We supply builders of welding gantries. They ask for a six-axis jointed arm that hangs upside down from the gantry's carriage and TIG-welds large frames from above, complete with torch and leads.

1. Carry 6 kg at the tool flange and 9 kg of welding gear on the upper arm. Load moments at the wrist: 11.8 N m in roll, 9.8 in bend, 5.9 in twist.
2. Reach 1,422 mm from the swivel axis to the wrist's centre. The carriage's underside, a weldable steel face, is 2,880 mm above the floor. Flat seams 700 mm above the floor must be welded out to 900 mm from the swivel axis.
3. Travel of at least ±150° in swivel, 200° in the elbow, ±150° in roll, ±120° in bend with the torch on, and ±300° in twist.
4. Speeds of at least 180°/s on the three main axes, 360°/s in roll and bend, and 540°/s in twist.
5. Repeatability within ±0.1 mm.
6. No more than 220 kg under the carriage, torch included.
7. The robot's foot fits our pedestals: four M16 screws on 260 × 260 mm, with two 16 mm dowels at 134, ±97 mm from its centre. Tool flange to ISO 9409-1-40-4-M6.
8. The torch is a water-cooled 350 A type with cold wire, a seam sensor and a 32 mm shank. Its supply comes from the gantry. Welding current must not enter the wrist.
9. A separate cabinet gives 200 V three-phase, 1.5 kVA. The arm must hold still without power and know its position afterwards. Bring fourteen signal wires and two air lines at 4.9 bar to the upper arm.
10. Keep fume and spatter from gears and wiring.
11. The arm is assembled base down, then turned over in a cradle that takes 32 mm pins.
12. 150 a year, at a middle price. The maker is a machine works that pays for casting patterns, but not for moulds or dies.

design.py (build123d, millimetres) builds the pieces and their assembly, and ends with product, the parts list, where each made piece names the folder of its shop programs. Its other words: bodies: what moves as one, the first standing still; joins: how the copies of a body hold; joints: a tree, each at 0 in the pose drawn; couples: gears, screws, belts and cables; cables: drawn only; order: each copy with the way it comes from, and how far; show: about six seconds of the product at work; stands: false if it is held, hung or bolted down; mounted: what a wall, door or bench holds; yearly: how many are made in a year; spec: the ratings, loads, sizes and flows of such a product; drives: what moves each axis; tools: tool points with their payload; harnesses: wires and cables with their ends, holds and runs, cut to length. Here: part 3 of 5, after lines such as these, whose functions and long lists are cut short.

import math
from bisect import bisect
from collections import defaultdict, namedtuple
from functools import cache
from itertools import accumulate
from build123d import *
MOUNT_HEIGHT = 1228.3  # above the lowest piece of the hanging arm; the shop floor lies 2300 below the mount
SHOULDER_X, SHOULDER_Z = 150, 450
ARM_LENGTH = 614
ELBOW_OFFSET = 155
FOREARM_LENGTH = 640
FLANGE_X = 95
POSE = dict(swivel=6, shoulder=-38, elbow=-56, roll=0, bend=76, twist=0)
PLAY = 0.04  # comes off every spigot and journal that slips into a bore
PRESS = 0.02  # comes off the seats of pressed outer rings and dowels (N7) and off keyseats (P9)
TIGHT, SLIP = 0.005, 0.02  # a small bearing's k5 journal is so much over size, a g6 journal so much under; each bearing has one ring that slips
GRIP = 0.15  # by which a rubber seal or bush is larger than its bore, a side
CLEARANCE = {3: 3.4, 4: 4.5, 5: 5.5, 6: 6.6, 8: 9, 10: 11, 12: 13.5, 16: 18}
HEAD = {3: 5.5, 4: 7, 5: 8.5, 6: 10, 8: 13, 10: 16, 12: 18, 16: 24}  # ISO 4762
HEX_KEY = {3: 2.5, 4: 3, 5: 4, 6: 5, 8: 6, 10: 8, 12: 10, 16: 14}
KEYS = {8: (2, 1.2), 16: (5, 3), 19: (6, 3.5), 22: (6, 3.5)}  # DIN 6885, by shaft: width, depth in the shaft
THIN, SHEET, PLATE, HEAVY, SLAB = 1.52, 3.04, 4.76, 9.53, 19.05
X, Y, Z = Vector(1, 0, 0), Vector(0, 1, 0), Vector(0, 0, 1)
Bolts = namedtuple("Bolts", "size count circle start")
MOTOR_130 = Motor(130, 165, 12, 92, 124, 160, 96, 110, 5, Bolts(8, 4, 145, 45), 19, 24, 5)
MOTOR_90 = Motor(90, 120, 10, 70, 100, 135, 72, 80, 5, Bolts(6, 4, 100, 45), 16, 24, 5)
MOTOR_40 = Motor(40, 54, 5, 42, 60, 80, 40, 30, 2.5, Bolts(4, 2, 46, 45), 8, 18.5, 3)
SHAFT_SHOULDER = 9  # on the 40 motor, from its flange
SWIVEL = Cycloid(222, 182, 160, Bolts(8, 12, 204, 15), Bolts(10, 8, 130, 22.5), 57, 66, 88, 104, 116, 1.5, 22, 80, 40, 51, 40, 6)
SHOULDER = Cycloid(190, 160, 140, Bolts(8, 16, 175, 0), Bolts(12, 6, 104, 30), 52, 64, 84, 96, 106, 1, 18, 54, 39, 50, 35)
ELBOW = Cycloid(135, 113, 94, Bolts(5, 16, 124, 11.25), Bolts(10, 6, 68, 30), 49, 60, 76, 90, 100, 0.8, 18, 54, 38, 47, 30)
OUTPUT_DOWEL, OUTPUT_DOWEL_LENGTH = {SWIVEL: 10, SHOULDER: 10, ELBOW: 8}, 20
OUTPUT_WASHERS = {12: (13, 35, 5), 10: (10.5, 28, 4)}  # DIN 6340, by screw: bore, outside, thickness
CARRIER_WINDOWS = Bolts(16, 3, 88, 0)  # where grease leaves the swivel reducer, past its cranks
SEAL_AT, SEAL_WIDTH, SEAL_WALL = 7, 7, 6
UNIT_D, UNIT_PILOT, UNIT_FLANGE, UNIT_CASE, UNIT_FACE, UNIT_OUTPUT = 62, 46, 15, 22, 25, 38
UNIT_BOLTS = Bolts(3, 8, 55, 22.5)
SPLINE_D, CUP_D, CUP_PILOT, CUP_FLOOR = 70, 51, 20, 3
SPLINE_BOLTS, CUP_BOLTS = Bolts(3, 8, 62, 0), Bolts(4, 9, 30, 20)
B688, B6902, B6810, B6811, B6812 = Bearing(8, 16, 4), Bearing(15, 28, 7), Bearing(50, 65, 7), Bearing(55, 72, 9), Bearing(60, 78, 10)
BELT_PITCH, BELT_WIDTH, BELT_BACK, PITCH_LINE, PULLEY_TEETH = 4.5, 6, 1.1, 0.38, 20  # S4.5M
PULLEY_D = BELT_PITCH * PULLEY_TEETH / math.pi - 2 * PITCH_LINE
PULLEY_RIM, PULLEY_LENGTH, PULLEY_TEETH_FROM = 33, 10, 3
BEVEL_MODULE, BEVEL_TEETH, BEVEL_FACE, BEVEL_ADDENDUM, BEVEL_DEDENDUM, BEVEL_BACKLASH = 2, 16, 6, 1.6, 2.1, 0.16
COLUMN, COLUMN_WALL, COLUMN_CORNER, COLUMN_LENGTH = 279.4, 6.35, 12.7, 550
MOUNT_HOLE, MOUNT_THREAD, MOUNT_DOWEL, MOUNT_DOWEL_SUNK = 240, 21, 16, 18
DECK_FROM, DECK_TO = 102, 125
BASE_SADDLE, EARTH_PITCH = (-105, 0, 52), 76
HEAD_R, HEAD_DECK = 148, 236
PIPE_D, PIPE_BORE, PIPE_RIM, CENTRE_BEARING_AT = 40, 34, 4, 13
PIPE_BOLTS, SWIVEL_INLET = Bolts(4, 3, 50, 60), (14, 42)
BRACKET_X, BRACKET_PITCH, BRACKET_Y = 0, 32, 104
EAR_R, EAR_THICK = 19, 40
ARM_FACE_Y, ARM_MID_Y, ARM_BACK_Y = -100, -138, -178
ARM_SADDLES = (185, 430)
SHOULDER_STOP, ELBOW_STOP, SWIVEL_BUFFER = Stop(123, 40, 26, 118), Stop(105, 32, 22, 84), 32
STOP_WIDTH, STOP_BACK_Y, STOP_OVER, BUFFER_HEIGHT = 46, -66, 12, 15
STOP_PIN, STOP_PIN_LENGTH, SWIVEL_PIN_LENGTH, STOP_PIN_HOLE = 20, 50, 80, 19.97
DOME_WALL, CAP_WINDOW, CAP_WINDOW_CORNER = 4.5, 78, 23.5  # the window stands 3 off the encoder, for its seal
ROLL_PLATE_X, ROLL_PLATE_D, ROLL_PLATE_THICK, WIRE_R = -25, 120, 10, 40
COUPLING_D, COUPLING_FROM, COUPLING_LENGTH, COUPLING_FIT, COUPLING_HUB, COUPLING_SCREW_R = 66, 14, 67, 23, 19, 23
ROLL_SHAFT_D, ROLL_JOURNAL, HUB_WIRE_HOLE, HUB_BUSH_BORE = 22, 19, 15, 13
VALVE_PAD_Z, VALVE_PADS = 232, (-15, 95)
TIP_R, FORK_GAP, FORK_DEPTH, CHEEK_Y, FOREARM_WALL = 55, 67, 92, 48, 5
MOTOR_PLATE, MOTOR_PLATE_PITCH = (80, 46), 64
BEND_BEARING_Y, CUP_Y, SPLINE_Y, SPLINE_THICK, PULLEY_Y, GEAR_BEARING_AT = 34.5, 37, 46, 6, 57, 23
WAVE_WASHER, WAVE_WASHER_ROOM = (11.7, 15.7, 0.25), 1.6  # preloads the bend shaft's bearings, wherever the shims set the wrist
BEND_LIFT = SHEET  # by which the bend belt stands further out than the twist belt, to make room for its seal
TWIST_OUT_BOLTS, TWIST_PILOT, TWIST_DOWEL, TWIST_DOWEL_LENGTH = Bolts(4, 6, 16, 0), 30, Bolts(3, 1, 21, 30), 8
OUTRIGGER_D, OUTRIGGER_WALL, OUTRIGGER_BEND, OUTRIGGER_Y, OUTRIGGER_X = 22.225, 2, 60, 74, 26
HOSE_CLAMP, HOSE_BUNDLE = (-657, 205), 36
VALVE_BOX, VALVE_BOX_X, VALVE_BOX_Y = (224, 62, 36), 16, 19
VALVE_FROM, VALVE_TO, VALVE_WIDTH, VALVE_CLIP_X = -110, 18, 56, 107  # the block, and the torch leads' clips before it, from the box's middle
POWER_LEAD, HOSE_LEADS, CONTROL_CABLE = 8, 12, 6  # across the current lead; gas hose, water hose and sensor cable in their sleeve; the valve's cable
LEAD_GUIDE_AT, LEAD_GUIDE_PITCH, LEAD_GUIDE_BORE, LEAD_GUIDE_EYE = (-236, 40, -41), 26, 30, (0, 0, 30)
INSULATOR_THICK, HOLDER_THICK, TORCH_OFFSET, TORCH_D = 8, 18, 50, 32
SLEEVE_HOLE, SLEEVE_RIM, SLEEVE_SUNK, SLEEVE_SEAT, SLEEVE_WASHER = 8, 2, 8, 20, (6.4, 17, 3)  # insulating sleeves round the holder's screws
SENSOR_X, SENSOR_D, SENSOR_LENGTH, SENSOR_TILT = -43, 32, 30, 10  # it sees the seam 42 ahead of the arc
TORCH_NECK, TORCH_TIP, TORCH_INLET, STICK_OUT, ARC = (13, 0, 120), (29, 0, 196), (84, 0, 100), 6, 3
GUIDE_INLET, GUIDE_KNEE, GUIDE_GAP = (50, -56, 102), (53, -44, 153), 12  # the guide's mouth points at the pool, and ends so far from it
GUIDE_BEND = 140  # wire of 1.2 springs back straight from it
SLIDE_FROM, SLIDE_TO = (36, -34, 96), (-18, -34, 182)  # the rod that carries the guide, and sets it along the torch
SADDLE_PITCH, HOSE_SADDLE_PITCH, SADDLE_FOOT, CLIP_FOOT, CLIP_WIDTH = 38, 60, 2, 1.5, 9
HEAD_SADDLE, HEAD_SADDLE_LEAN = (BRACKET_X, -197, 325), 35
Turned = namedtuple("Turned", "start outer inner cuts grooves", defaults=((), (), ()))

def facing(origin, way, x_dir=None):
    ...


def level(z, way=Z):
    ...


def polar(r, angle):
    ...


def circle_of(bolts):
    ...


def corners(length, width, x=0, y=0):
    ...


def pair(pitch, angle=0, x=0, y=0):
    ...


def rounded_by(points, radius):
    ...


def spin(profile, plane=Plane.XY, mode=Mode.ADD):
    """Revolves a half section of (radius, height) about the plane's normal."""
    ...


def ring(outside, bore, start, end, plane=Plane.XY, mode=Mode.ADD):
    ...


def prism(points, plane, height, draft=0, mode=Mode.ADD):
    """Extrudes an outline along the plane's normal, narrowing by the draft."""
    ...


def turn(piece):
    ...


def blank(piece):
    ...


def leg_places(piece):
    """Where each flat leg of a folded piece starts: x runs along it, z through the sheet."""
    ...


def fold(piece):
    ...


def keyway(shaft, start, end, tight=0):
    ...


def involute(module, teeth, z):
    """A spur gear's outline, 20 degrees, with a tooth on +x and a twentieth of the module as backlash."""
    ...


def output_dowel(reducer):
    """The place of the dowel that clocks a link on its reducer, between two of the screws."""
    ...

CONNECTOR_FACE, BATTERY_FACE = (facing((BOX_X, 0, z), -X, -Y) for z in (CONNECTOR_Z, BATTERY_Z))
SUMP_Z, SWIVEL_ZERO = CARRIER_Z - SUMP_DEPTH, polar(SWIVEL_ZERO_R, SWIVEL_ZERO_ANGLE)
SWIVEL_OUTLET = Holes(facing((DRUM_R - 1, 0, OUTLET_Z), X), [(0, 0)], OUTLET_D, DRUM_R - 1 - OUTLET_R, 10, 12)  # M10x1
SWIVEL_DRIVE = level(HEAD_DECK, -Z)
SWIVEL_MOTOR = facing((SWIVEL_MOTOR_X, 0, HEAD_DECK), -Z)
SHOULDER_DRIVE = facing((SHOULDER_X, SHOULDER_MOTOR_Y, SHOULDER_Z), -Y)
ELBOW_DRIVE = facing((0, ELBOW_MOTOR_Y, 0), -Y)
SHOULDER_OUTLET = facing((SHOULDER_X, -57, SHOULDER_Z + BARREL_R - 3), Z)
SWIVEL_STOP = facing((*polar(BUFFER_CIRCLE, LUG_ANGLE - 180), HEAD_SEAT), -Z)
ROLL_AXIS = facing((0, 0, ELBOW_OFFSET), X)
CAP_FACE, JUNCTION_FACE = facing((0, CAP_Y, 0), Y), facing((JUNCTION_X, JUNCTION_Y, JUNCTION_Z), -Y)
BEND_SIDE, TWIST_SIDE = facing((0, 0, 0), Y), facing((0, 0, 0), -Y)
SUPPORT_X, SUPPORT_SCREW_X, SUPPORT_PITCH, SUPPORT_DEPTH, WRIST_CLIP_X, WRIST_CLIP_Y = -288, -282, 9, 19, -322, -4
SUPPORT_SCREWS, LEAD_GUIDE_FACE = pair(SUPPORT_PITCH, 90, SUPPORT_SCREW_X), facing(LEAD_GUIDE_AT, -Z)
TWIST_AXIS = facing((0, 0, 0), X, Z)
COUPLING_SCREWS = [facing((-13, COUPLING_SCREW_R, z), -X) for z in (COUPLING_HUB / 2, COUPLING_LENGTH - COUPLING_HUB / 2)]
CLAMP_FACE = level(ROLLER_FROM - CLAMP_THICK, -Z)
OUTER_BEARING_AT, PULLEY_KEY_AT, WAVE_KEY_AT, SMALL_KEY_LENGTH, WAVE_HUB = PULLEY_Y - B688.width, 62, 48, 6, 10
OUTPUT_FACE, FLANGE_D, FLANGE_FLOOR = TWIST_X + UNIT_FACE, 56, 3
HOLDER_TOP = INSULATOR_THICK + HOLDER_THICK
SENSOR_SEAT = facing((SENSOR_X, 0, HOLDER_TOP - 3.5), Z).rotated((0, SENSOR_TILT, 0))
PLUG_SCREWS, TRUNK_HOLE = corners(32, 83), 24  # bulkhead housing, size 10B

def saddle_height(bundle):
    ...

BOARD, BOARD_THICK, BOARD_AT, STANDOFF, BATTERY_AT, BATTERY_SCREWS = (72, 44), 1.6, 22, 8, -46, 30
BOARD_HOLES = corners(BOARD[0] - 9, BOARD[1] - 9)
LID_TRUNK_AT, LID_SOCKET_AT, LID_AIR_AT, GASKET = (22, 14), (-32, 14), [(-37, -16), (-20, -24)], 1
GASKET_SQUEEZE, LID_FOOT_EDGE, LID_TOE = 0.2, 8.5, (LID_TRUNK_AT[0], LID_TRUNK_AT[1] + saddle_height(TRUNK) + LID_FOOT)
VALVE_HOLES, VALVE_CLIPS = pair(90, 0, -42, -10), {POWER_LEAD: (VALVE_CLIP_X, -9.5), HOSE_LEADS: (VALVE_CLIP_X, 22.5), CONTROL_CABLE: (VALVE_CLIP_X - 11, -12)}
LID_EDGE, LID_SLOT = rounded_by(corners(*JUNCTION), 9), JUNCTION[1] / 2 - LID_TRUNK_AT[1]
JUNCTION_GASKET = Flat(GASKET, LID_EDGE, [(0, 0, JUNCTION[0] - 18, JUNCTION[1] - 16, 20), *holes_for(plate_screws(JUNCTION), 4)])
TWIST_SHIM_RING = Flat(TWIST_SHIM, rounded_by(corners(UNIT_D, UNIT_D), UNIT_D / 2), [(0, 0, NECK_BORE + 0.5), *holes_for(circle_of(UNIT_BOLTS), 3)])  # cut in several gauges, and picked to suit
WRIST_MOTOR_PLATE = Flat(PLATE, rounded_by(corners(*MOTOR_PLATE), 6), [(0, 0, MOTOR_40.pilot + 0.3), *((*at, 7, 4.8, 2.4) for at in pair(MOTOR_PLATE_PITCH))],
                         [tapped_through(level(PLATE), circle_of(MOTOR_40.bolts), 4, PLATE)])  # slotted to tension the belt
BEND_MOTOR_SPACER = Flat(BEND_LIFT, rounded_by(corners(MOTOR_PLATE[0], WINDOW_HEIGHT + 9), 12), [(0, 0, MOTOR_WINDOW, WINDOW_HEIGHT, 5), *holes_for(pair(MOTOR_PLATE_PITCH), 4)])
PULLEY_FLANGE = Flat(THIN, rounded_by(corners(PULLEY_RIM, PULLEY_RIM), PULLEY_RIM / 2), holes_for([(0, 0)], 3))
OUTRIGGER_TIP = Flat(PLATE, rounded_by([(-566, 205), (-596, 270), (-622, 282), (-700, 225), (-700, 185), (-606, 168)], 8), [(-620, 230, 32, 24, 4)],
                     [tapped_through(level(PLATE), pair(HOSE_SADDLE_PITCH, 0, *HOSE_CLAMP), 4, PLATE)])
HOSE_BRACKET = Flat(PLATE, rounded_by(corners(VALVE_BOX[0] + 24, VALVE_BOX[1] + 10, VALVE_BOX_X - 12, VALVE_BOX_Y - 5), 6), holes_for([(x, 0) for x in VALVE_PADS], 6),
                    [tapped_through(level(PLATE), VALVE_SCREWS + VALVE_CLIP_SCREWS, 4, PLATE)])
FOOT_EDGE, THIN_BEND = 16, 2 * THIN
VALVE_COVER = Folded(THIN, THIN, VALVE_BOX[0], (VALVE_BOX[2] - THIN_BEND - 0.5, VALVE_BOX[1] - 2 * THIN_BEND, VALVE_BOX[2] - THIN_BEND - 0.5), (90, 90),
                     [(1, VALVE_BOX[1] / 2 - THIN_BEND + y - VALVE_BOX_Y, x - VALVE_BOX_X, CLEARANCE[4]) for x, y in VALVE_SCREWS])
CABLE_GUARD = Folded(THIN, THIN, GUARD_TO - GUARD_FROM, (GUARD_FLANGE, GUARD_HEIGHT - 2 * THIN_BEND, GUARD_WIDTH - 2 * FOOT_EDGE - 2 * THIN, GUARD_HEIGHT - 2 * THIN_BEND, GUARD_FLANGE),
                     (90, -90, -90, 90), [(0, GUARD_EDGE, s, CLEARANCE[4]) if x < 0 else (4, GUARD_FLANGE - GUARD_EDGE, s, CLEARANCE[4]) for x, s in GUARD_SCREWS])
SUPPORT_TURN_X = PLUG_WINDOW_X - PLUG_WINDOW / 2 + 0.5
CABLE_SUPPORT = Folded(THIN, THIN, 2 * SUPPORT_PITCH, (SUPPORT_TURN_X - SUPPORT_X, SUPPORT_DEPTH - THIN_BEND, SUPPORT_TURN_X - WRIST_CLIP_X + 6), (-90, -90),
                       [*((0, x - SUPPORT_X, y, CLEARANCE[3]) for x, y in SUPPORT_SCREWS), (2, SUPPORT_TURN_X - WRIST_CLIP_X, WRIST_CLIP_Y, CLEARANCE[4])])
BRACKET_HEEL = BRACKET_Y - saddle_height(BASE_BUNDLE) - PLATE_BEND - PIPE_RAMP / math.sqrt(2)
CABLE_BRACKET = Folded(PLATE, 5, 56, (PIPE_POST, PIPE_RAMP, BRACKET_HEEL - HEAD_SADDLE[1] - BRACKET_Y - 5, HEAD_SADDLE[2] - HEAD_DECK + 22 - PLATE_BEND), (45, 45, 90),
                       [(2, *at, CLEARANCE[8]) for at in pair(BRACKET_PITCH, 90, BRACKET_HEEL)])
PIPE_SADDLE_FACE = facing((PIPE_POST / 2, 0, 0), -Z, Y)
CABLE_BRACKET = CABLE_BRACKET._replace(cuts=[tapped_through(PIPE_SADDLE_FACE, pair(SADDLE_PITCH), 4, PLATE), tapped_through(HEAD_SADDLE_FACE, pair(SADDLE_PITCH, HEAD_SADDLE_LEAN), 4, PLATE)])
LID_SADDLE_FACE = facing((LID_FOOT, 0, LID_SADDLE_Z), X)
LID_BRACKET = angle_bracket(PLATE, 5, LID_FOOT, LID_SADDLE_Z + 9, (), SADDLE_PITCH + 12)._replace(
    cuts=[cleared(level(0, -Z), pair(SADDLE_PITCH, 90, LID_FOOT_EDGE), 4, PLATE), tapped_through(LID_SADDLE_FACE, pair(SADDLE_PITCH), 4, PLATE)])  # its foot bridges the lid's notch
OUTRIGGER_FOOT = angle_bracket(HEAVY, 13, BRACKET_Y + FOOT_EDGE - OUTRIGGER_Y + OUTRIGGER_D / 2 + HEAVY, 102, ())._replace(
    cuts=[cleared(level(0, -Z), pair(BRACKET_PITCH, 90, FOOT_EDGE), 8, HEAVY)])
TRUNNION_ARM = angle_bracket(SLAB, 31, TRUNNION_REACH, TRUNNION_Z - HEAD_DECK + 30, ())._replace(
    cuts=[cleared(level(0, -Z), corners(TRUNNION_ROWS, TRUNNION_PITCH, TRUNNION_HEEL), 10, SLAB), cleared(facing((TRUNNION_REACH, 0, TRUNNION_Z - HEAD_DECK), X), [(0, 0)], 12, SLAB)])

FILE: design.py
def make_junction_gasket():
    with BuildPart() as gasket:
        blank(JUNCTION_GASKET)
    return gasket.part


def make_twist_shim():
    with BuildPart() as shim:
        blank(TWIST_SHIM_RING)
    return shim.part


def make_wrist_motor_plate():
    with BuildPart() as plate:
        blank(WRIST_MOTOR_PLATE)
    return plate.part


def make_bend_motor_spacer():
    with BuildPart() as spacer:
        blank(BEND_MOTOR_SPACER)
    return spacer.part


def make_pulley_flange():
    with BuildPart() as flange:
        blank(PULLEY_FLANGE)
    return flange.part


def make_outrigger_tip():
    with BuildPart() as plate:
        blank(OUTRIGGER_TIP)
    return plate.part


def make_hose_bracket():
    with BuildPart() as bracket:
        blank(HOSE_BRACKET)
    return bracket.part


def make_valve_cover():
    with BuildPart() as cover:
        fold(VALVE_COVER)
    return cover.part


def make_cable_guard():
    with BuildPart() as guard:
        fold(CABLE_GUARD)
    return guard.part


def make_cable_bracket():
    with BuildPart() as bracket:
        fold(CABLE_BRACKET)
    return bracket.part


def make_lid_bracket():
    with BuildPart() as bracket:
        fold(LID_BRACKET)
    return bracket.part


def make_cable_support():
    with BuildPart() as support:
        fold(CABLE_SUPPORT)
    return support.part


def make_outrigger_foot():
    with BuildPart() as foot:
        fold(OUTRIGGER_FOOT)
    return foot.part


def make_trunnion_arm():
    with BuildPart() as arm:
        fold(TRUNNION_ARM)
    return arm.part


def make_battery_board():
    with BuildPart() as board:
        with BuildSketch():
            Rectangle(*BOARD)
            with Locations(*BOARD_HOLES):
                Circle(1.6, mode=Mode.SUBTRACT)
        extrude(amount=BOARD_THICK)
    return board.part


# ================================================================ bought pieces
def hexagon(across_flats):
    return [polar(across_flats / math.sqrt(3), 60 * k) for k in range(6)]


def bores(points, d, start, end):
    add([Solid.make_cylinder(d / 2, end - start, Plane((*point, start))) for point in points], mode=Mode.SUBTRACT)


def rod(start, end, d, end_d=None):
    way = Vector(end) - Vector(start)
    spin([(0, 0), (d / 2, 0), ((end_d or d) / 2, way.length), (0, way.length)], Plane(start, z_dir=way))


def make_screw(size, length):
    r, head = size / 2, HEAD[size] / 2
    with BuildPart() as screw:
        spin([(0, -length), (r - 0.4, -length), (r, 0.4 - length), (r, 0), (head, 0), (head, 0.9 * size), (head - 0.09 * size, size), (0, size)])
        prism(hexagon(HEX_KEY[size]), level(0.45 * size), size, mode=Mode.SUBTRACT)
    return screw.part


def make_button_screw(length):  # ISO 7380 M3
    with BuildPart() as screw:
        spin([(0, -length), (1.15, -length), (1.5, 0.35 - length), (1.5, 0), (2.85, 0), (2.85, 0.3), (1.8, 1.65, 1), (0, 1.65)])
        prism(hexagon(2), level(0.6), 2, mode=Mode.SUBTRACT)
    return screw.part


def make_set_screw(size, length):  # ISO 4026, DIN 906
    with BuildPart() as screw:
        spin([(0, -length), (0.38 * size, -length), (size / 2, 0.12 * size - length), (size / 2, 0), (0, 0)])
        prism(hexagon(size / 2), level(-0.4 * size), size, mode=Mode.SUBTRACT)
    return screw.part


def make_washer(bore, outside, thick):
    with BuildPart() as washer:
        ring(outside, bore, 0, thick)
    return washer.part


def make_dowel(d, length):
    with BuildPart() as dowel:
        ring(d, 0, 0, length)
        chamfer(dowel.edges().filter_by(GeomType.CIRCLE), d / 10)
    return dowel.part


def make_diamond_pin():  # relieved toward the round dowel, so that an error in their distance doesn't bind
    with BuildPart() as pin:
        add(make_dowel(MOUNT_DOWEL, 35))
        with BuildSketch(level(MOUNT_DOWEL_SUNK + 1)):
            Circle(MOUNT_DOWEL)
            Polygon((10, 0), (0, 6), (-10, 0), (0, -6), mode=Mode.SUBTRACT)
        extrude(amount=MOUNT_DOWEL + 1, dir=Z, mode=Mode.SUBTRACT)
    return pin.part


def make_bellows_coupling():  # its two clamp screws are drawn as their heads' sockets
    r, hub, folds = COUPLING_D / 2, COUPLING_HUB, 7
    pitch = (COUPLING_LENGTH - 2 * hub) / folds
    bellows = [(r - 1 - 5 * (1 - k % 2), hub + pitch * k / 2) for k in range(2 * folds + 1)]
    with BuildPart() as coupling:
        spin([(ROLL_SHAFT_D / 2, 0, 1), (r, 0), (r, hub), *bellows, (r, COUPLING_LENGTH - hub), (r, COUPLING_LENGTH, 1), (ROLL_SHAFT_D / 2, COUPLING_LENGTH, 1)])
        ring(COUPLING_D - 14, 0, COUPLING_FIT, COUPLING_LENGTH - COUPLING_FIT, mode=Mode.SUBTRACT)
        keyway(ROLL_SHAFT_D, 0, COUPLING_LENGTH)
        for seat in COUPLING_SCREWS:
            ring(HEAD[8] + 1, 0, 0, r, seat, Mode.SUBTRACT)
            prism(hexagon(HEX_KEY[8]), seat.reverse(), 4.4, mode=Mode.SUBTRACT)
    return coupling.part


def make_key(width, length):
    with BuildPart() as key:
        prism(rounded_by(corners(length, width), width / 2), Plane.XY, width)
    return key.part


def motor_outline(motor):
    """The body's section, with its corners taken back for the flange screws."""
    with BuildSketch() as outline:
        Rectangle(motor.square, motor.square)
        if motor.bolts.count == 4:
            across = motor.bolts.circle - HEAD[motor.bolts.size] - 2
            Rectangle(across, across, rotation=45, mode=Mode.INTERSECT)
        else:
            Circle(motor.corners / 2, mode=Mode.INTERSECT)
            with Locations(*pair(motor.bolts.circle + 4, 45)):
                Circle(6, mode=Mode.SUBTRACT)
    return outline.sketch.face()


# Each motor's sockets for power and encoder: the plug, and the plane of the mouth.
SOCKETS = {
    MOTOR_130: [("M17 6", facing((-77, 0, -75), -X)), ("M12 8", facing((-60, 0, -142), -X))],
    MOTOR_90: [("M12 power 6", facing((0, 54.5, -MOTOR_90.stator - 10), Z)), ("M8 8", facing((19, 52, -MOTOR_90.stator - 10), Z))],
    MOTOR_40: [("Micro-Fit 2x3", facing((-20, 0, -51), -X)), ("JST PHD 2x4", facing((-20, 0, -70), -X))],
}


def socket_mouth(motor, which):
    plug, mouth = SOCKETS[motor][which]
    if motor is MOTOR_40:
        prism(corners(10.3, 7.3), mouth.reverse(), 6, mode=Mode.SUBTRACT)
    else:
        r = int(plug[1:3]) / 2
        flange = r + (5 if motor is MOTOR_130 else 1)
        spin([(0, -16), (flange, -16), (flange, -10), (r, -10), (r, 0), (r - 1.5, 0), (r - 1.5, -1), (0, -1)], mouth)


def make_motor_stator(motor):
    with BuildPart() as stator:
        with BuildSketch():
            Rectangle(motor.square, motor.square)
            Circle(motor.corners / 2, mode=Mode.INTERSECT)
        extrude(amount=-motor.flange)
        extrude(motor_outline(motor), motor.stator, dir=-Z)
        turn(Turned(-1, [(motor.pilot - PLAY / 2, motor.spigot)]))
        bores(circle_of(motor.bolts), CLEARANCE[motor.bolts.size], -motor.flange, 0)
        ring(motor.shaft + 2.06, 0, -motor.stator, motor.spigot, mode=Mode.SUBTRACT)
        ring(motor.square / 2 + 1, 0, 5 - motor.stator, -motor.flange, mode=Mode.SUBTRACT)
        if motor is MOTOR_130:
            socket_mouth(motor, 0)
    return stator.part


def make_motor_brake(motor):
    with BuildPart() as brake:
        extrude(Pos(0, 0, -motor.stator) * motor_outline(motor), motor.brake - motor.stator, dir=-Z)
        ring(motor.shaft + 3, 0, -motor.brake, -motor.stator, mode=Mode.SUBTRACT)
        ring(0.55 * motor.square + 1, 0, -motor.stator - 6, -motor.stator, mode=Mode.SUBTRACT)
        if motor is MOTOR_90:
            prism(rounded_by(corners(38, 28, 8, 49), 3), level(-motor.brake), 9)
            socket_mouth(motor, 1)
        if motor is not MOTOR_130:
            socket_mouth(motor, 0)
    return brake.part


def make_motor_encoder(motor):
    with BuildPart() as encoder:
        if motor is MOTOR_40:
            extrude(Pos(0, 0, -motor.brake) * motor_outline(motor), motor.length - motor.brake, dir=-Z)
        else:
            prism(rounded_by(corners(motor.cap, motor.cap), motor.cap / 3.5), level(-motor.length), motor.length - motor.brake)
            fillet(encoder.edges().group_by(Axis.Z)[0], 4)
        ring(0.6 * motor.cap, 0, 4 - motor.length, -motor.brake, mode=Mode.SUBTRACT)
        if motor is not MOTOR_90:
            socket_mouth(motor, 1)
    return encoder.part

def make_motor_rotor(motor):
    shoulder = SHAFT_SHOULDER if motor is MOTOR_40 else motor.spigot
    width, depth = KEYS[motor.shaft]
    key_length = SMALL_KEY_LENGTH if motor is MOTOR_40 else 14
    with BuildPart() as rotor:
        turn(Turned(-motor.brake - 8, [(motor.shaft + 2, shoulder), (motor.shaft - PLAY / 2, motor.reach)]))
        ring(motor.square / 2, 0, 7 - motor.stator, -motor.flange - 2)  # magnets
        ring(0.55 * motor.square, 0, -motor.stator - 5, -motor.stator - 1)  # brake disc
        ring(0.5 * motor.cap, 0, -motor.brake - 7, -motor.brake - 5)  # code disc
        prism(rounded_by(corners(key_length, width), width / 2), facing((motor.shaft / 2 - depth, 0, shoulder + 2 + key_length / 2), X, Z), width)
        bores([(0, 0)], motor.end_screw, motor.reach - 3.4 * motor.end_screw, motor.reach)
    return rotor.part


O_RING_CORD, O_RING_AT = 2, 5


def make_cycloid_case(reducer):
    groove = reducer.seat - O_RING_AT
    with BuildPart() as case:
        turn(Turned(reducer.start, [(reducer.pilot - PLAY, reducer.seat), (reducer.outside, reducer.flange), (reducer.pilot, reducer.end)], [(reducer.output + 0.06, reducer.end)]))
        ring(reducer.pilot + 1, reducer.pilot - 1.6 * O_RING_CORD, groove - 1.4, groove + 1.4, mode=Mode.SUBTRACT)
        bores(circle_of(reducer.rim_bolts), CLEARANCE[reducer.rim_bolts.size], reducer.seat, reducer.flange)
    return case.part


def crank_places(reducer):
    return pair(reducer.module * (reducer.pinion + reducer.wheel))


CRANK_D, CRANK_LENGTH, CARRIER_THREAD, SLEEVE_D = 14, 30, 20, 56
CAM_D, CAM_AT, CAM_WIDTH = 22, 8, 16


def make_cycloid_carrier(reducer):
    with BuildPart() as carrier:
        turn(Turned(reducer.start, [(reducer.output - PLAY / 2, reducer.face)]))
        bores(circle_of(reducer.out_bolts), reducer.out_bolts.size, reducer.face - CARRIER_THREAD, reducer.face)
        bores(output_dowel(reducer), OUTPUT_DOWEL[reducer] - PRESS, reducer.face - OUTPUT_DOWEL_LENGTH / 2, reducer.face)
        if reducer is SWIVEL:
            bores([(0, 0)], SLEEVE_D + 0.06, reducer.start, reducer.face)
            bores(circle_of(CARRIER_WINDOWS), CARRIER_WINDOWS.size, reducer.start, reducer.face)
        else:
            bores(crank_places(reducer), CRANK_D + 0.06, reducer.start, reducer.start + CRANK_LENGTH + 0.1)
            bores(crank_places(reducer), CAM_D + 1, reducer.start + CAM_AT - 0.05, reducer.start + CAM_AT + CAM_WIDTH + 0.05)
            bores([(0, 0)], 24, reducer.start, reducer.face)
    return carrier.part


def make_cycloid_crank(reducer):
    with BuildPart() as crank:
        extrude(involute(reducer.module, reducer.wheel, reducer.teeth_from + 1), reducer.start - reducer.teeth_from - 2.5, dir=Z)
        ring(CRANK_D, 0, reducer.teeth_from, reducer.start + CRANK_LENGTH)
        ring(CAM_D, 0, reducer.start + CAM_AT, reducer.start + CAM_AT + CAM_WIDTH)  # the two eccentrics, drawn round
    return crank.part


def make_swivel_centre_gear():
    with BuildPart() as gear:
        extrude(involute(SWIVEL.module, SWIVEL.wheel, SWIVEL.teeth_from + 0.5), SWIVEL.teeth_to - SWIVEL.teeth_from - 1, dir=Z)
        turn(Turned(CENTRE_BEARING_AT, [(B6810.bore - SLIP, CENTRE_BEARING_AT + B6810.width), (54, SWIVEL.teeth_from + 2), (SLEEVE_D, SWIVEL.end)]))
        bores([(0, 0)], PIPE_D + 3, CENTRE_BEARING_AT, SWIVEL.end)
    return gear.part


def make_unit_case(hole):
    with BuildPart() as case:
        turn(Turned(0, [(UNIT_D, UNIT_FLANGE), (48.5, UNIT_CASE)], [(UNIT_PILOT, UNIT_FLANGE + 1), (UNIT_OUTPUT + 0.06, UNIT_CASE)]))
        bores(circle_of(UNIT_BOLTS), hole, 0, UNIT_FLANGE)
    return case.part


UNIT_CUP, UNIT_THREAD, TWIST_DOWEL_SUNK = 44, 8.5, TWIST_DOWEL_LENGTH - FLANGE_FLOOR


def make_unit_output(bolts, pilot):
    with BuildPart() as output:
        ring(UNIT_PILOT - 0.4, UNIT_CUP, 2, UNIT_FLANGE - 1)
        ring(UNIT_PILOT - 0.4, 0, UNIT_FLANGE - 1, UNIT_FLANGE + 0.9)
        ring(UNIT_OUTPUT - PLAY / 2, 0, UNIT_FLANGE, UNIT_CASE + 0.5)
        turn(Turned(UNIT_CASE, [(pilot - PLAY / 2, UNIT_FACE)]))
        bores(circle_of(bolts), bolts.size, UNIT_FACE - UNIT_THREAD, UNIT_FACE)
        if bolts is TWIST_OUT_BOLTS:
            bores(circle_of(TWIST_DOWEL), TWIST_DOWEL.size - PRESS, UNIT_FACE - TWIST_DOWEL_SUNK, UNIT_FACE)
    return output.part


def make_wave_generator(cup_bore):  # oval cam and thin ball bearing, drawn round
    with BuildPart() as generator:
        turn(Turned(0, [(12, 3), (cup_bore - 0.1, WAVE_HUB - 1), (12, WAVE_HUB)], [(8, WAVE_HUB)]))
        ring(cup_bore - 3, cup_bore - 11, 3, 4, mode=Mode.SUBTRACT)
        keyway(8, 0, WAVE_HUB)
    return generator.part


def make_circular_spline():
    with BuildPart() as spline:
        turn(Turned(SPLINE_Y, [(SPLINE_D - PLAY / 2, SPLINE_Y + SPLINE_THICK)], [(CUP_D + 0.1, SPLINE_Y + SPLINE_THICK)]))
        bores(circle_of(SPLINE_BOLTS), 3, SPLINE_Y, SPLINE_Y + SPLINE_THICK)
    return spline.part


def make_flexspline():
    with BuildPart() as cup:
        turn(Turned(CUP_Y, [(CUP_D - PLAY / 2, SPLINE_Y + SPLINE_THICK)], [(B688.outside + 1, CUP_Y + CUP_FLOOR), (CUP_D - 2, SPLINE_Y + SPLINE_THICK)]))
        bores(circle_of(CUP_BOLTS), CLEARANCE[4], CUP_Y, CUP_Y + CUP_FLOOR)
    return cup.part


RACEWAY = 0.4  # depth of the inner ring's groove, by which the two rings hold each other along the axis


def make_inner_ring(bearing):
    land = (2 * bearing.bore + bearing.outside) / 3
    with BuildPart() as inner:
        turn(Turned(0, [(land, bearing.width)], [(bearing.bore, bearing.width)]))
        ring(land + 1, land - 2 * RACEWAY, 0.3 * bearing.width, 0.7 * bearing.width, mode=Mode.SUBTRACT)
    return inner.part


def make_outer_ring(bearing):  # rolling elements and shields are one band, which stands back from the faces
    land, inner_land = (bearing.bore + 2 * bearing.outside) / 3, (2 * bearing.bore + bearing.outside) / 3
    with BuildPart() as outer:
        turn(Turned(0, [(bearing.outside, bearing.width)], [(land, bearing.width)]))
        ring(land + 0.2, inner_land + 0.06, 0.5, bearing.width - 0.5)
        ring(land, inner_land - 2 * RACEWAY + 0.06, 0.3 * bearing.width + 0.03, 0.7 * bearing.width - 0.03)
    return outer.part


def make_lip_seal(shaft, wall=SEAL_WALL, width=SEAL_WIDTH):
    r, outside, k = shaft / 2, shaft / 2 + wall + GRIP, wall / SEAL_WALL
    with BuildPart() as seal:
        spin([(outside, 0), (outside, width), (r + k, width), (r - 0.2, 2 * k), (r + 0.8 * k, k), (r + 2 * k, k), (r + 2.4 * k, width - 1.5 * k), (outside - 1.5 * k, width - 1.5 * k), (outside - 1.5 * k, 0)])
    return seal.part


def make_o_ring(bore, cord=O_RING_CORD):
    with BuildPart() as seal:
        Torus(bore / 2 - 0.3 * cord, cord / 2)
    return seal.part


def make_wave_washer(waves=3):  # drawn 0.2 higher than it sits, and its overlapping ends as one
    bore, outside, thick = WAVE_WASHER
    swing, turns = (WAVE_WASHER_ROOM + 0.2 - thick) / 2, range(0, 360, 15)
    with BuildPart() as washer:
        with BuildLine() as rims:
            for d in (bore, outside):
                Spline([(*polar(d / 2, angle), (WAVE_WASHER_ROOM - thick) / 2 + swing * math.cos(math.radians(waves * angle))) for angle in turns], periodic=True)
        add(Solid.extrude(Face.make_surface_from_curves(*rims.edges()), Z * thick))
    return washer.part


def make_encoder_seal():
    """A channel that grips the cap's wall round the window, with a lip that bears on the encoder."""
    def outline(grown):
        return rounded_by(corners(CAP_WINDOW + 2 * grown, CAP_WINDOW + 2 * grown), CAP_WINDOW_CORNER + grown)

    skin, lip = 1.2, (CAP_WINDOW - MOTOR_90.cap) / 2 + 0.5
    with BuildPart() as seal:
        prism(outline(GRIP), level(-DOME_WALL), DOME_WALL)
        for face in (level(0), level(-DOME_WALL, -Z)):
            prism(outline(3), face, skin)
        prism(outline(-skin), level(-DOME_WALL - skin), DOME_WALL + skin, mode=Mode.SUBTRACT)
        prism(outline(-lip), level(0), skin, mode=Mode.SUBTRACT)
    return seal.part


def make_belt(motor_x):  # drawn without its teeth
    with BuildPart() as belt:
        with BuildSketch():
            with Locations((motor_x / 2, 0)):
                SlotCenterToCenter(-motor_x, PULLEY_D + 2 * BELT_BACK)
                SlotCenterToCenter(-motor_x, PULLEY_D + PLAY, mode=Mode.SUBTRACT)
        extrude(amount=BELT_WIDTH)
    return belt.part


def make_buffer(d):
    with BuildPart() as buffer:
        ring(d, STOP_PIN - 4 * GRIP, 0, BUFFER_HEIGHT)
        fillet(buffer.edges().group_by(Axis.Z)[-1], 1.5)
    return buffer.part


def make_insulating_sleeve():
    with BuildPart() as sleeve:
        turn(Turned(SLEEVE_SUNK - HOLDER_THICK + 0.5, [(SLEEVE_HOLE - 0.2, 0), (SLEEVE_SEAT - 1, SLEEVE_RIM)], [(6.2, SLEEVE_RIM)]))
    return sleeve.part


def make_tube_plug():  # drawn without its ribs
    with BuildPart() as plug:
        turn(Turned(-12, [(OUTRIGGER_D - 2 * OUTRIGGER_WALL + PLAY, 0), (OUTRIGGER_D - 0.5, 2)], [(13, 0), (0, 2)]))
    return plug.part


BUSH_RIM = 3


def make_bush(hole, bundle, length, bead):
    """A slit rubber bush round a bundle, bell-mouthed at both ends; its bead catches behind the wall."""
    r = hole / 2 + GRIP
    with BuildPart() as bush:
        spin([(bundle / 2, -length, 2), (r - 0.5, -length), *[(r + bead, 2 - length)] * (bead > 0), (r, 2 - length), (r, 0), (hole / 2 + 2, 0), (hole / 2 + 2, BUSH_RIM, 1), (bundle / 2, BUSH_RIM, 2)])
    return bush.part


def make_lid_bush():
    """Its tongue fills the lid's notch, between the gasket and the bracket's foot."""
    with BuildPart() as bush:
        prism(corners(TRUNK_HOLE + 2 * GRIP, LID_SLOT, 0, LID_SLOT / 2), level(-PLATE), PLATE)
        ring(TRUNK_HOLE - 1, 0, -PLATE, BUSH_RIM, mode=Mode.SUBTRACT)
        add(make_bush(*BUSHES["Lid bush"]))
    return bush.part


def make_gland_insert(window, bundle=0):
    length, width, corner = window[2:]
    with BuildPart() as insert:
        prism(rounded_by(corners(length + 2 * GRIP, width + 2 * GRIP), corner + GRIP), level(-SHEET), SHEET)
        prism(rounded_by(corners(length + 3, width + 3), corner + 1.5), Plane.XY, BUSH_RIM)
        if bundle:
            ring(width - 2, 0, -SHEET - COLUMN_WALL, 0)
            ring(bundle, 0, -SHEET - COLUMN_WALL, BUSH_RIM, mode=Mode.SUBTRACT)
    return insert.part


def make_saddle(bundle, pitch):
    """Open underneath, so that it goes over a laid bundle."""
    high = saddle_height(bundle)
    with BuildPart() as saddle:
        prism(rounded_by(corners(pitch + 12, 14), 3), Plane.XY, SADDLE_FOOT)
        prism([(-high, 0), (high, 0), (high, 2 * high, high), (-high, 2 * high, high)], Plane.XZ.offset(-7), 14)
        ring(bundle, 0, -7, 7, facing((0, 0, high), Y), Mode.SUBTRACT)
        prism(corners(0.7 * bundle, 14), Plane.XY, high, mode=Mode.SUBTRACT)
        bores(pair(pitch), CLEARANCE[4], 0, SADDLE_FOOT)
    return saddle.part


def clip_eye(bundle):
    """The middle of a P-clip's loop, from its screw."""
    return saddle_height(bundle) + CLIP_WIDTH / 2, 0, saddle_height(bundle)


def make_p_clip(bundle):  # band and lining are drawn as one
    (x, _, high), half = clip_eye(bundle), CLIP_WIDTH / 2
    with BuildPart() as clip:
        prism([(-half, -half, 3), (x, -half), (x, half), (-half, half, 3)], Plane.XY, CLIP_FOOT)
        ring(2 * high, bundle, -half, half, facing(clip_eye(bundle), Y))
        bores([(0, 0)], CLEARANCE[4], 0, CLIP_FOOT)
    return clip.part


TRUMPET_R, TRUMPET_ANGLE = 18, 50  # the bell mouth keeps a pulled hose from kinking at its clip


def make_trumpet_clip(bundle):
    wall = saddle_height(bundle) - bundle / 2
    inside, outside = ([Vector(bundle / 2 + TRUMPET_R, CLIP_WIDTH / 2) + Vector(polar(r, 180 - TRUMPET_ANGLE * k / 2)) for k in range(3)] for r in (TRUMPET_R, TRUMPET_R - wall))
    with BuildPart() as clip:
        add(make_p_clip(bundle))
        with BuildSketch(Plane(clip_eye(bundle), x_dir=X, z_dir=Z if bundle == HOSE_LEADS else -Z)):
            with BuildLine():
                ThreePointArc(*inside)
                ThreePointArc(*outside)
                Line(inside[0], outside[0])
                Line(inside[2], outside[2])
            make_face()
        revolve(axis=Axis(clip_eye(bundle), Y))
    return clip.part


def make_lead_guide():  # its two halves are drawn as one
    r, wall, half = LEAD_GUIDE_BORE / 2, 7, 8
    with BuildPart() as guide:
        prism(rounded_by(corners(LEAD_GUIDE_PITCH + 10, 12), 5), Plane.XY, 4)
        prism(corners(12, 12), Plane.XY, LEAD_GUIDE_EYE[2] - r)
        spin([(r, -half, 5), (r + wall, -half, 1.5), (r + wall, half, 1.5), (r, half, 5)], facing(LEAD_GUIDE_EYE, X))
        bores(pair(LEAD_GUIDE_PITCH), CLEARANCE[4], 0, 4)
    return guide.part


def make_nut():  # ISO 4032 M4
    with BuildPart() as nut:
        prism(hexagon(7), Plane.XY, 3.2)
        bores([(0, 0)], 4, 0, 3.2)
    return nut.part


BULKHEAD_HEIGHT, HOOD_HEIGHT, INSERT_BACK = 28, 78, -8


def make_bulkhead_housing():
    with BuildPart() as housing:
        prism(rounded_by(corners(43, 93), 4), Plane.XY, 4)
        prism(rounded_by(corners(42, 73), 4), Plane.XY, BULKHEAD_HEIGHT)
        for side in (1, -1):  # locking levers
            prism(rounded_by(corners(22, 5, 0, side * 39.5), 2), level(14), 30)
            prism(corners(22, 6, 0, side * 38), level(14), 8)
        prism(corners(34, 64), Plane.XY, BULKHEAD_HEIGHT, mode=Mode.SUBTRACT)
        bores(PLUG_SCREWS, CLEARANCE[4], 0, 4)
    return housing.part


def make_contact_insert():
    with BuildPart() as insert:
        prism(corners(34, 64), level(INSERT_BACK), BULKHEAD_HEIGHT - INSERT_BACK)
    return insert.part


def make_hood():
    with BuildPart() as hood:
        prism(rounded_by(corners(42, 74), 6), Plane.XY, 16)
        prism(rounded_by(corners(42, 74), 8), level(16), 40, 6)
        prism(hexagon(27), level(56), 10)
        spin([(0, 66), (12, 66), (12, HOOD_HEIGHT, 4), (0, HOOD_HEIGHT)])
    return hood.part


PANEL_BACK = -12


def make_user_socket():
    with BuildPart() as socket:
        spin([(0, PANEL_BACK), (9, PANEL_BACK), (9, -5), (10, -5), (10, 0), (14, 0), (14, 4), (12, 4), (12, 7), (15, 7), (15, 18, 2), (0, 18)])
    return socket.part


def make_air_union():
    with BuildPart() as union:
        prism(hexagon(13), Plane.XY, 6)
        ring(12, 0, 6, 18)
        ring(10, 0, -5, 0)
        ring(8.6, 0, PANEL_BACK, -5)
        bores([(0, 0)], 4, PANEL_BACK, 18)
    return union.part


def make_grease_nipple():  # DIN 71412 A, M6x1
    with BuildPart() as nipple:
        prism(hexagon(7), Plane.XY, 3)
        spin([(0, -5.5), (3, -5.5), (3, 0), (2.5, 3), (2, 6), (3.25, 7.5), (2, 10), (0, 10)])
    return nipple.part


CELL_D, CELL_LENGTH, CELL_HEIGHT = 14.5, 50, 11


def make_battery_clip():
    with BuildPart() as clip:
        prism(rounded_by(corners(BATTERY_SCREWS + 8, 20), 3), Plane.XY, 6)
        prism(corners(CELL_D + 4, 20), Plane.XY, CELL_HEIGHT + 4)
        ring(CELL_D, 0, -10, 10, facing((0, 0, CELL_HEIGHT), Y), Mode.SUBTRACT)
        bores(pair(BATTERY_SCREWS), 3, 0, 6)
    return clip.part


def make_battery():
    with BuildPart() as battery:
        turn(Turned(-CELL_LENGTH / 2, [(CELL_D, CELL_LENGTH / 2)]))
    return battery.part


# Current with return water, gas, water. The supply's spigots stand in a triangle, and the middle one is longer, so that a spanner takes each union nut
SUPPLY_PORTS = [(-124, -20, 22), (-154, 0, 11), (-124, 20, 22)]
VALVE_PORTS, SENSOR_SOCKET, CONTROL_INLET = [(VALVE_TO + 16, y, 8) for _, y, _ in SUPPLY_PORTS], (VALVE_TO + 8, 10, 24), (VALVE_TO, -19, 25)
SPIGOT_THREAD, UNION_NUT, UNION_LENGTH, SUPPLY_HOSE = 9, 12, 30, 16


def make_valve_block():  # its passages and valve aren't drawn
    with BuildPart() as block:
        prism(rounded_by(corners(VALVE_TO - VALVE_FROM, VALVE_WIDTH, (VALVE_TO + VALVE_FROM) / 2), 3), Plane.XY, VALVE_BOX[2] - THIN)
        for ports, d in ((SUPPLY_PORTS, 12), (VALVE_PORTS, 11), ([SENSOR_SOCKET], 8)):
            for port in ports:
                rod((0, *port[1:]), port, d)
        bores(VALVE_HOLES, CLEARANCE[4], 0, VALVE_BOX[2])
        bores([(VALVE_PADS[0] - VALVE_BOX_X, -VALVE_BOX_Y)], HEAD[6] + 3, 0, 7)  # over a screw of the bracket
    return block.part


def make_hose_union():
    """A union nut M12x1 and the ferrule that is crimped on the hose."""
    with BuildPart() as union:
        prism(hexagon(17), level(-SPIGOT_THREAD), UNION_NUT)
        turn(Turned(0, [(13, UNION_NUT - SPIGOT_THREAD + 2), (SUPPLY_HOSE + 2, UNION_LENGTH - SPIGOT_THREAD)]))
        bores([(0, 0)], 12, -SPIGOT_THREAD, 0)
        bores([(0, 0)], 6, 0, UNION_LENGTH)
    return union.part


def make_torch_body():
    with BuildPart() as body:
        spin([(0, 2), (TORCH_D / 2 - PLAY / 2, 2, 2), (TORCH_D / 2 - PLAY / 2, HOLDER_TOP), (23, HOLDER_TOP), (26, 50, 20), (21, 86, 4), (10, 86), (10, 72), (0, 72)], facing((TORCH_OFFSET, 0, 0), Z))
    return body.part


TORCH_WAY, GUIDE_FEED = (Vector(TORCH_TIP) - Vector(TORCH_NECK)).normalized(), (Vector(GUIDE_KNEE) - Vector(GUIDE_INLET)).normalized()
POOL = Vector(TORCH_TIP) + TORCH_WAY * (STICK_OUT + ARC)
# Current with return water, gas, water: they leave sideways and close to the twist axis, so that their loop passes forearm and guide when the wrist folds back
OUTLET_TURN, OUTLET_LEAN, OUTLET_RISE = 130, 20, 6
TORCH_OUTLET = Plane(facing(Vector(TORCH_INLET) + Z * OUTLET_RISE, Vector(polar(1, OUTLET_TURN)), Z).location * Rot(0, OUTLET_LEAN, 0))
# A tongue between the leads carries the two clips that take their pull
TONGUE_X, TONGUE_Y, TONGUE_LENGTH, TONGUE_THICK = 2.5, -7, 65, 5
TORCH_TONGUE = Plane(TORCH_OUTLET.location * facing((TONGUE_X, TONGUE_Y, 0), Y, -X).location)
TORCH_CLIPS = {HOSE_LEADS: TORCH_TONGUE.location * Pos(0, TONGUE_LENGTH - 5), POWER_LEAD: TORCH_TONGUE.location * Pos(-1, TONGUE_LENGTH - 15) * Rot(0, 0, 180)}
TORCH_NIPPLES = [Plane(TORCH_OUTLET.location * Pos(*at, 20)) for at in ((14, -1), (-5.5, 1), (-14.5, 1))]


def make_torch_neck():  # its passages aren't drawn
    neck, tip, inlet, knee, slide_from, slide_to = map(Vector, (TORCH_NECK, TORCH_TIP, GUIDE_INLET, GUIDE_KNEE, SLIDE_FROM, SLIDE_TO))
    slide, aim = (slide_to - slide_from).normalized(), (POOL - knee).normalized()
    clamp, mouth = slide_from + slide * (neck - slide_from).dot(slide), POOL - aim * GUIDE_GAP
    with BuildPart() as torch:
        with BuildLine():  # the wire guide
            FilletPolyline(inlet + GUIDE_FEED * 4, knee, mouth - aim * 14, radius=GUIDE_BEND)
        with BuildSketch(Plane(inlet + GUIDE_FEED * 4, z_dir=GUIDE_FEED)):
            Circle(4)
        sweep()
        rod(mouth - aim * 15, mouth, 6, 3)
        rod(inlet, inlet + GUIDE_FEED * 18, 12)
        rod(inlet + GUIDE_FEED * 6, slide_from + slide * 5, 6)
        rod(slide_from, slide_to, 8)
        rod(slide_to - slide * 16, slide_to + slide * 4, 8, 14)  # knob
        rod(clamp - slide * 8, clamp + slide * 8, 20)  # clamp and thumb screw that hold the rod
        rod(neck, clamp - Y * 12, 8)
        rod(clamp - Y * 11, clamp - Y * 17, 14)
        with Locations(TORCH_NECK):
            Sphere(20)
        rod((TORCH_OFFSET, 0, 101), neck, 27, 34)
        spin([(0, 74), (10, 74), (10, 86), (20, 86), (20, 116, 12), (0, 116)], facing((TORCH_OFFSET, 0, 0), Z))
        rod((TORCH_OFFSET, 0, TORCH_INLET[2]), TORCH_INLET, 24)
        prism(rounded_by(corners(40, 18, 0, -2), 6), TORCH_OUTLET.offset(-8), 18)
        for nipple in TORCH_NIPPLES:
            ring(8, 0, -20, 0, nipple)
        prism([(-5, 0), (5, 0), (5, TONGUE_LENGTH + 2, 1), (1, TONGUE_LENGTH + 2), (-5, TONGUE_LENGTH - 4)], TORCH_TONGUE.offset(-TONGUE_THICK), TONGUE_THICK + CLIP_FOOT)
        for clip in TORCH_CLIPS.values():
            prism(corners(14, CLIP_WIDTH), Plane(clip), CLIP_FOOT, mode=Mode.SUBTRACT)  # keeps the clip from turning on its screw
            ring(4, 0, -TONGUE_THICK, 0, Plane(clip), Mode.SUBTRACT)
        rod(neck, (neck + tip) / 2, 16)
        rod(neck + (tip - neck) * 0.45, tip, 18, 14)  # gas nozzle
        rod(tip, tip + TORCH_WAY * STICK_OUT, 3.2, 0.6)  # electrode
    return torch.part


def make_seam_sensor():
    with BuildPart() as sensor:
        spin([(0, -12), (4, -12), (4, 0), (SENSOR_D / 2, 0), (SENSOR_D / 2, SENSOR_LENGTH, 3), (9, SENSOR_LENGTH), (9, SENSOR_LENGTH - 2), (0, SENSOR_LENGTH - 2)])
    return sensor.part


BASE = Pos(0, 0, MOUNT_HEIGHT) * Rot(0, 0, 90) * Rot(180, 0, 0)
ON_HEAD = BASE * Rot(0, 0, POSE["swivel"])
ON_ARM = ON_HEAD * Pos(SHOULDER_X, 0, SHOULDER_Z) * Rot(0, POSE["shoulder"], 0)
ON_CASING = ON_ARM * Pos(0, 0, ARM_LENGTH) * Rot(0, -POSE["elbow"], 0)
ON_FOREARM = ON_CASING * Pos(FOREARM_LENGTH, 0, ELBOW_OFFSET) * Rot(POSE["roll"], 0, 0)
ON_WRIST = ON_FOREARM * Rot(0, -POSE["bend"], 0)
ON_FLANGE = ON_WRIST * Pos(FLANGE_X, 0, 0) * Rot(POSE["twist"], 0, 0) * facing((0, 0, 0), X, -Z).location
FLIP = Rot(180, 0, 0)

PLACES, BODIES, JOINS = defaultdict(list), defaultdict(list, frame=[]), []


def up(z):
    return Pos(0, 0, z)


def point(place, *at):
    return [round(v, 3) for v in (place * Pos(*at or (0, 0, 0))).position]


def heading(place, way=Z):
    return [round(v, 6) for v in (place * Pos(way)).position - place.position]


def put(piece, body, place):
    PLACES[piece].append(place)
    BODIES[body].append(f"{piece}-{len(PLACES[piece])}")
    return BODIES[body][-1]


def fit(piece, body, place, way=Z, travel=60, at=((0, 0),), **joined):
    """A step of the order: copies of a piece come in along their own axis, and are joined (press=, weld=, clamp=) to a copy."""
    names = [put(piece, body, place * Pos(*spot)) for spot in at]
    JOINS.extend([name, other, how] for name in names for how, other in joined.items())
    return {"put": names, "from": heading(place, way), "travel": travel}


def together(*steps):
    return {**steps[0], "put": [name for step in steps for name in step["put"]]}


def group(name, steps, place, way=Z, travel=150):
    return [{"group": name, "steps": steps}, {"put": ["@" + name], "from": heading(place, way), "travel": travel}]


def screws(size, length, body, place, at=((0, 0),)):  # class 12.9; all but plugs and earth screws go in with thread locker, which no join names
    return fit(f"Screw M{size}x{length}", body, place, travel=length + 2, at=circle_of(at) if isinstance(at, Bolts) else at)


def plug(size, length, body, place, at=((0, 0),)):
    """A screw that closes a way for grease."""
    return [fit(f"Sealing ring {size}", body, place, travel=5, at=at), screws(size, length, body, place * up(1), at)]


def grub_plugs(size, body, place, at=((0, 0),)):  # they go in with thread sealant, which no join names
    """Set screws that close the wrist's grease ways; a nipple takes the inlet's place while it is greased."""
    return fit(f"Set screw M{size}x{size}", body, place, travel=size + 4, at=at)


def stop_pins(body, casting, place, length, buffer, spots=((0, 0),)):
    """place: where the buffers begin."""
    pins = fit(f"Stop pin {length}", body, place * up(BUFFER_HEIGHT - length), at=spots, press=casting)
    return [pins, *(fit(f"Buffer {buffer}", body, place, at=[spot], press=pin) for spot, pin in zip(spots, pins["put"]))]


def output_screws(reducer, length, place):
    size = reducer.out_bolts.size
    return [fit(f"Hardened washer {size}", "arm", place, at=circle_of(reducer.out_bolts)), screws(size, length, "arm", place * up(OUTPUT_WASHERS[size][2]), reducer.out_bolts)]


def from_the_side(piece, body, place, spots, lift):
    """Steps for fasteners that stand under an overhang: each comes in level, then goes down into its hole."""
    return [{"put": [put(piece, body, place * Pos(*spot))], "path": [heading(place, Z * lift), heading(place, Vector(spot).normalized() * 120)]} for spot in spots]


def bearing(name, place, way, shaft, housing, on=None, into=None, travel=50):
    """shaft and housing: the rings' bodies. It is pressed "on" a copy or "into" one, and its other ring slips."""
    return together(*(fit(f"{name} {part} ring", body, place, way, travel, **({"press": seat} if seat else {})) for part, body, seat in (("inner", shaft, on), ("outer", housing, into))))


def servo(motor, body, rotor, place, turned=Location()):
    return together(*(fit(f"Motor {motor.square} {part}", body, place, -Z) for part in ("stator", "brake", "encoder")), fit(f"Motor {motor.square} rotor", rotor, place * turned))


def key_in(shaft, z, body, place, copy):
    width, depth = KEYS[shaft]
    return fit(f"Key {width}", body, place * facing((shaft / 2 - depth, 0, z), X, Z).location, travel=6, press=copy)


def main_reducer(axis, reducer, place, case_body, output_body):  # the output face is bedded in liquid gasket, which isn't drawn
    name = axis.capitalize()
    carrier, mesh = place * Rot(0, 0, CARRIER_TURN[reducer]), Rot(0, 0, 180 / reducer.wheel)
    parts = [fit(f"{name} reducer case", case_body, place), fit(f"{name} reducer carrier", output_body, carrier)]
    if reducer is SWIVEL:
        parts.append(fit("Swivel centre gear", "swivel gear", place * mesh))
    else:
        parts += [fit(f"{name} reducer crank", f"{axis} crank {k}", carrier * Pos(*at) * mesh) for k, at in enumerate(crank_places(reducer), 1)]
    size = reducer.rim_bolts.size
    dowel = fit(f"Dowel {OUTPUT_DOWEL[reducer]}", output_body, carrier * up(reducer.face - OUTPUT_DOWEL_LENGTH / 2), at=output_dowel(reducer), press=f"{name} reducer carrier-1")
    return [*group(f"{axis} reducer", [together(*parts), dowel, fit(f"{name} O-ring", case_body, place * up(reducer.seat - O_RING_AT), -Z)], place),
            screws(size, 35 if size == 8 else 25, case_body, place * up(reducer.flange), reducer.rim_bolts)]


def main_motor(axis, reducer, motor, place, body, casting, end_screw):
    rotor, size, turned = f"{axis} rotor", motor.bolts.size, Rot(0, 0, 0 if reducer is SWIVEL else CARRIER_TURN[reducer])
    return [fit(f"Lip seal {reducer.hub}", body, place * up(SEAL_AT + SEAL_WIDTH) * FLIP, press=casting),
            *group(f"{axis} motor", [servo(motor, body, rotor, place, turned), fit(f"{axis.capitalize()} input gear", rotor, place * turned),
                                     *plug(motor.end_screw, end_screw, rotor, place * up(reducer.teeth_to - reducer.sunk))], place, -Z, 120),
            screws(size, 25 if size == 8 else 20, body, place * up(-motor.flange) * FLIP, motor.bolts)]


def o_ring(piece, body, place):
    groove, = piece.grooves
    return fit(f"O-ring {groove.d}", body, place * up(groove.at), -Z, 30)


def gear_cartridge(name, housing, body, gear_body, place, gear_place):
    """housing: the steps that put the housing and its seals together."""
    gear = fit("Bevel gear", gear_body, gear_place)
    return [gear,
            bearing("Bearing 6902", place * up(GEAR_BEARING_AT), Z, gear_body, body, on=gear["put"][0]),
            *group(name, housing, place, travel=60),
            bearing("Bearing 688", place * up(OUTER_BEARING_AT), Z, gear_body, body, on=gear["put"][0]),
            key_in(8, PULLEY_KEY_AT, gear_body, gear_place, gear["put"][0])]


def wave_generator(name, body, place):
    return [fit(f"{name} wave generator", body, place), fit("Washer 3", body, place * up(WAVE_HUB)), fit("Button screw M3x8", body, place * up(WAVE_HUB + 1))]


def wrist_motor(axis, side, x, screw):
    place, rotor = side * Pos(x, 0, CHEEK_Y), f"{axis} rotor"
    return [*group(f"{axis} motor", [fit("Wrist motor plate", "forearm", place), servo(MOTOR_40, "forearm", rotor, place),
                                     screws(4, 10, "forearm", place * up(-MOTOR_40.flange) * FLIP, pair(MOTOR_40.bolts.circle, -45)),
                                     fit("Pulley", rotor, place * up(SHAFT_SHOULDER))], place, travel=100),
            fit("Washer 4", "forearm", place * up(PLATE), at=pair(MOTOR_PLATE_PITCH)),
            screws(4, screw, "forearm", place * up(PLATE + 0.8), pair(MOTOR_PLATE_PITCH))]


def belt_drive(axis, side, x, driven):
    place = side * up(PULLEY_Y)
    steps = [fit(f"{axis.capitalize()} belt", "forearm", place * up(PULLEY_TEETH_FROM + 0.5))]
    for body, at in ((f"{axis} rotor", x), (driven, 0)):
        steps += [fit("Pulley flange", body, place * Pos(at, 0, PULLEY_LENGTH)), fit("Button screw M3x8", body, place * Pos(at, 0, PULLEY_LENGTH + THIN))]
    return steps


def saddle(bundle, body, place, pitch=SADDLE_PITCH, screw=10):
    return [fit(f"Saddle {bundle}", body, place, travel=25), screws(4, screw, body, place * up(SADDLE_FOOT), pair(pitch))]


def p_clip(bundle, body, place, screw=6, kind="P-clip"):
    return [fit(f"{kind} {bundle}", body, place, travel=20), screws(4, screw, body, place * up(CLIP_FOOT))]


AT_SWIVEL, AT_SWIVEL_MOTOR, AT_SHOULDER, AT_ELBOW = ON_HEAD * SWIVEL_DRIVE.location, ON_HEAD * SWIVEL_MOTOR.location, ON_HEAD * SHOULDER_DRIVE.location, ON_CASING * ELBOW_DRIVE.location
AT_ROLL = ON_CASING * ROLL_AXIS.location
AT_ROLL_UNIT, AT_ROLL_SHAFT = AT_ROLL * up(ROLL_PLATE_X), AT_ROLL * Rot(0, 0, POSE["roll"])
AT_ROLL_MOTOR = AT_ROLL_UNIT * up(-ROLL_PLATE_THICK)
AT_BEND, AT_BEND_OUTPUT, AT_PIVOT = ON_FOREARM * BEND_SIDE.location, ON_WRIST * BEND_SIDE.location, ON_FOREARM * TWIST_SIDE.location
AT_BEND_BELT = AT_BEND * up(BEND_LIFT)
AT_PINION = ON_WRIST * TWIST_SIDE.location * Rot(0, 0, 180 / BEVEL_TEETH)
AT_TWIST, AT_FLANGE = ON_WRIST * TWIST_AXIS.location, ON_FLANGE * up(-FLANGE_X)
AT_PANEL, AT_BATTERY = BASE * CONNECTOR_FACE.location * up(PLATE), BASE * BATTERY_FACE.location
AT_CELL = AT_BATTERY * FLIP * facing((BATTERY_AT, 0, CELL_HEIGHT), Y).location
AT_BOARD = AT_BATTERY * Pos(BOARD_AT, 0, THIN - STANDOFF) * FLIP
AT_LID = ON_CASING * JUNCTION_FACE.location * up(GASKET - GASKET_SQUEEZE + PLATE)
AT_VALVES = ON_CASING * Pos(VALVE_BOX_X, VALVE_BOX_Y, VALVE_PAD_Z + PLATE)
AT_OUTRIGGER = ON_HEAD * facing((0, OUTRIGGER_Y - OUTRIGGER_D / 2, 0), -Y).location
AT_BASE_SADDLE = BASE * facing(BASE_SADDLE, -Z, Y).location
AT_EARTHS, EARTH_RING, LOCK_WASHER = [AT_BASE_SADDLE * Pos(*at) for at in pair(EARTH_PITCH)], 0.8, (5.3, 10, 0.6)
AT_HEAD_SADDLE = ON_HEAD * facing(HEAD_SADDLE, Y).location * Rot(0, 0, HEAD_SADDLE_LEAN)
AT_ARM_SADDLES = [ON_ARM * facing((0, ARM_BACK_Y, s), -Y).location for s in ARM_SADDLES]
AT_HOSE_SADDLE = AT_OUTRIGGER * Pos(*HOSE_CLAMP) * FLIP
AT_CLAMP, AT_SENSOR = AT_ROLL_SHAFT * CLAMP_FACE.location, ON_FLANGE * SENSOR_SEAT.location
CARRIER_TURN = {SWIVEL: POSE["swivel"], SHOULDER: -POSE["shoulder"], ELBOW: -POSE["elbow"]}


def on_deck(x, y, outward, heel=FOOT_EDGE):
    """The place of an angle bracket whose screws stand at x, y and whose foot runs along y."""
    return ON_HEAD * Pos(x, y - outward * heel, HEAD_DECK) * Rot(0, 0, 90 * outward)


AT_BRACKET = on_deck(BRACKET_X, -BRACKET_Y, -1, BRACKET_HEEL) * leg_places(CABLE_BRACKET)[2].inverse()
AT_LID_BRACKET, AT_SUPPORT = AT_LID * Pos(*LID_TOE) * Rot(0, 0, -90), AT_PIVOT * Pos(SUPPORT_X, 0, CHEEK_Y)

AT_PIPE_SADDLE, AT_LID_SADDLE = AT_BRACKET * PIPE_SADDLE_FACE.location, AT_LID_BRACKET * LID_SADDLE_FACE.location
AT_WRIST_CLIP = AT_SUPPORT * leg_places(CABLE_SUPPORT)[2] * Pos(SUPPORT_TURN_X - WRIST_CLIP_X, WRIST_CLIP_Y, THIN) * Rot(0, 0, 90)
AT_VALVE_CLIPS = {bundle: AT_VALVES * Pos(*at) * Rot(0, 0, 90 if bundle == CONTROL_CABLE else -90) for bundle, at in VALVE_CLIPS.items()}
AT_TORCH_CLIPS, AT_LEAD_GUIDE = {bundle: ON_FLANGE * clip for bundle, clip in TORCH_CLIPS.items()}, ON_FOREARM * LEAD_GUIDE_FACE.location

BASE_STEPS = [
    fit("Base", "frame", BASE),
    fit(f"Lip seal {PIPE_D}", "frame", BASE * up(SUMP_Z) * FLIP, -Z, press="Base-1"),
    fit("Taper plug", "frame", BASE * SWIVEL_OUTLET.plane.location * up(-1)),
    *group("head", [
        fit("Swivel head", "head", ON_HEAD),
        bearing("Bearing 6810", AT_SWIVEL * up(CENTRE_BEARING_AT), Z, "swivel gear", "head", into="Swivel head-1"),
        fit("Cable pipe", "head", AT_SWIVEL, -Z, 140, press="Swivel head-1"),
        screws(4, 10, "head", ON_HEAD * up(HEAD_DECK + PIPE_RIM), PIPE_BOLTS),
        *main_reducer("swivel", SWIVEL, AT_SWIVEL, "head", "frame"),
        *stop_pins("head", "Swivel head-1", ON_HEAD * SWIVEL_STOP.location * up(SWIVEL_PIN_LENGTH - EAR_THICK - BUFFER_HEIGHT), SWIVEL_PIN_LENGTH, SWIVEL_BUFFER)], BASE),
    screws(10, 35, "frame", BASE * up(DECK_FROM) * FLIP, SWIVEL.out_bolts),
    *main_motor("swivel", SWIVEL, MOTOR_90, AT_SWIVEL_MOTOR, "head", "Swivel head-1", 35),
    fit("Grease nipple", "head", ON_HEAD * Pos(*SWIVEL_INLET, HEAD_DECK)),
    *plug(6, 8, "head", ON_HEAD * SHOULDER_OUTLET.location),
]
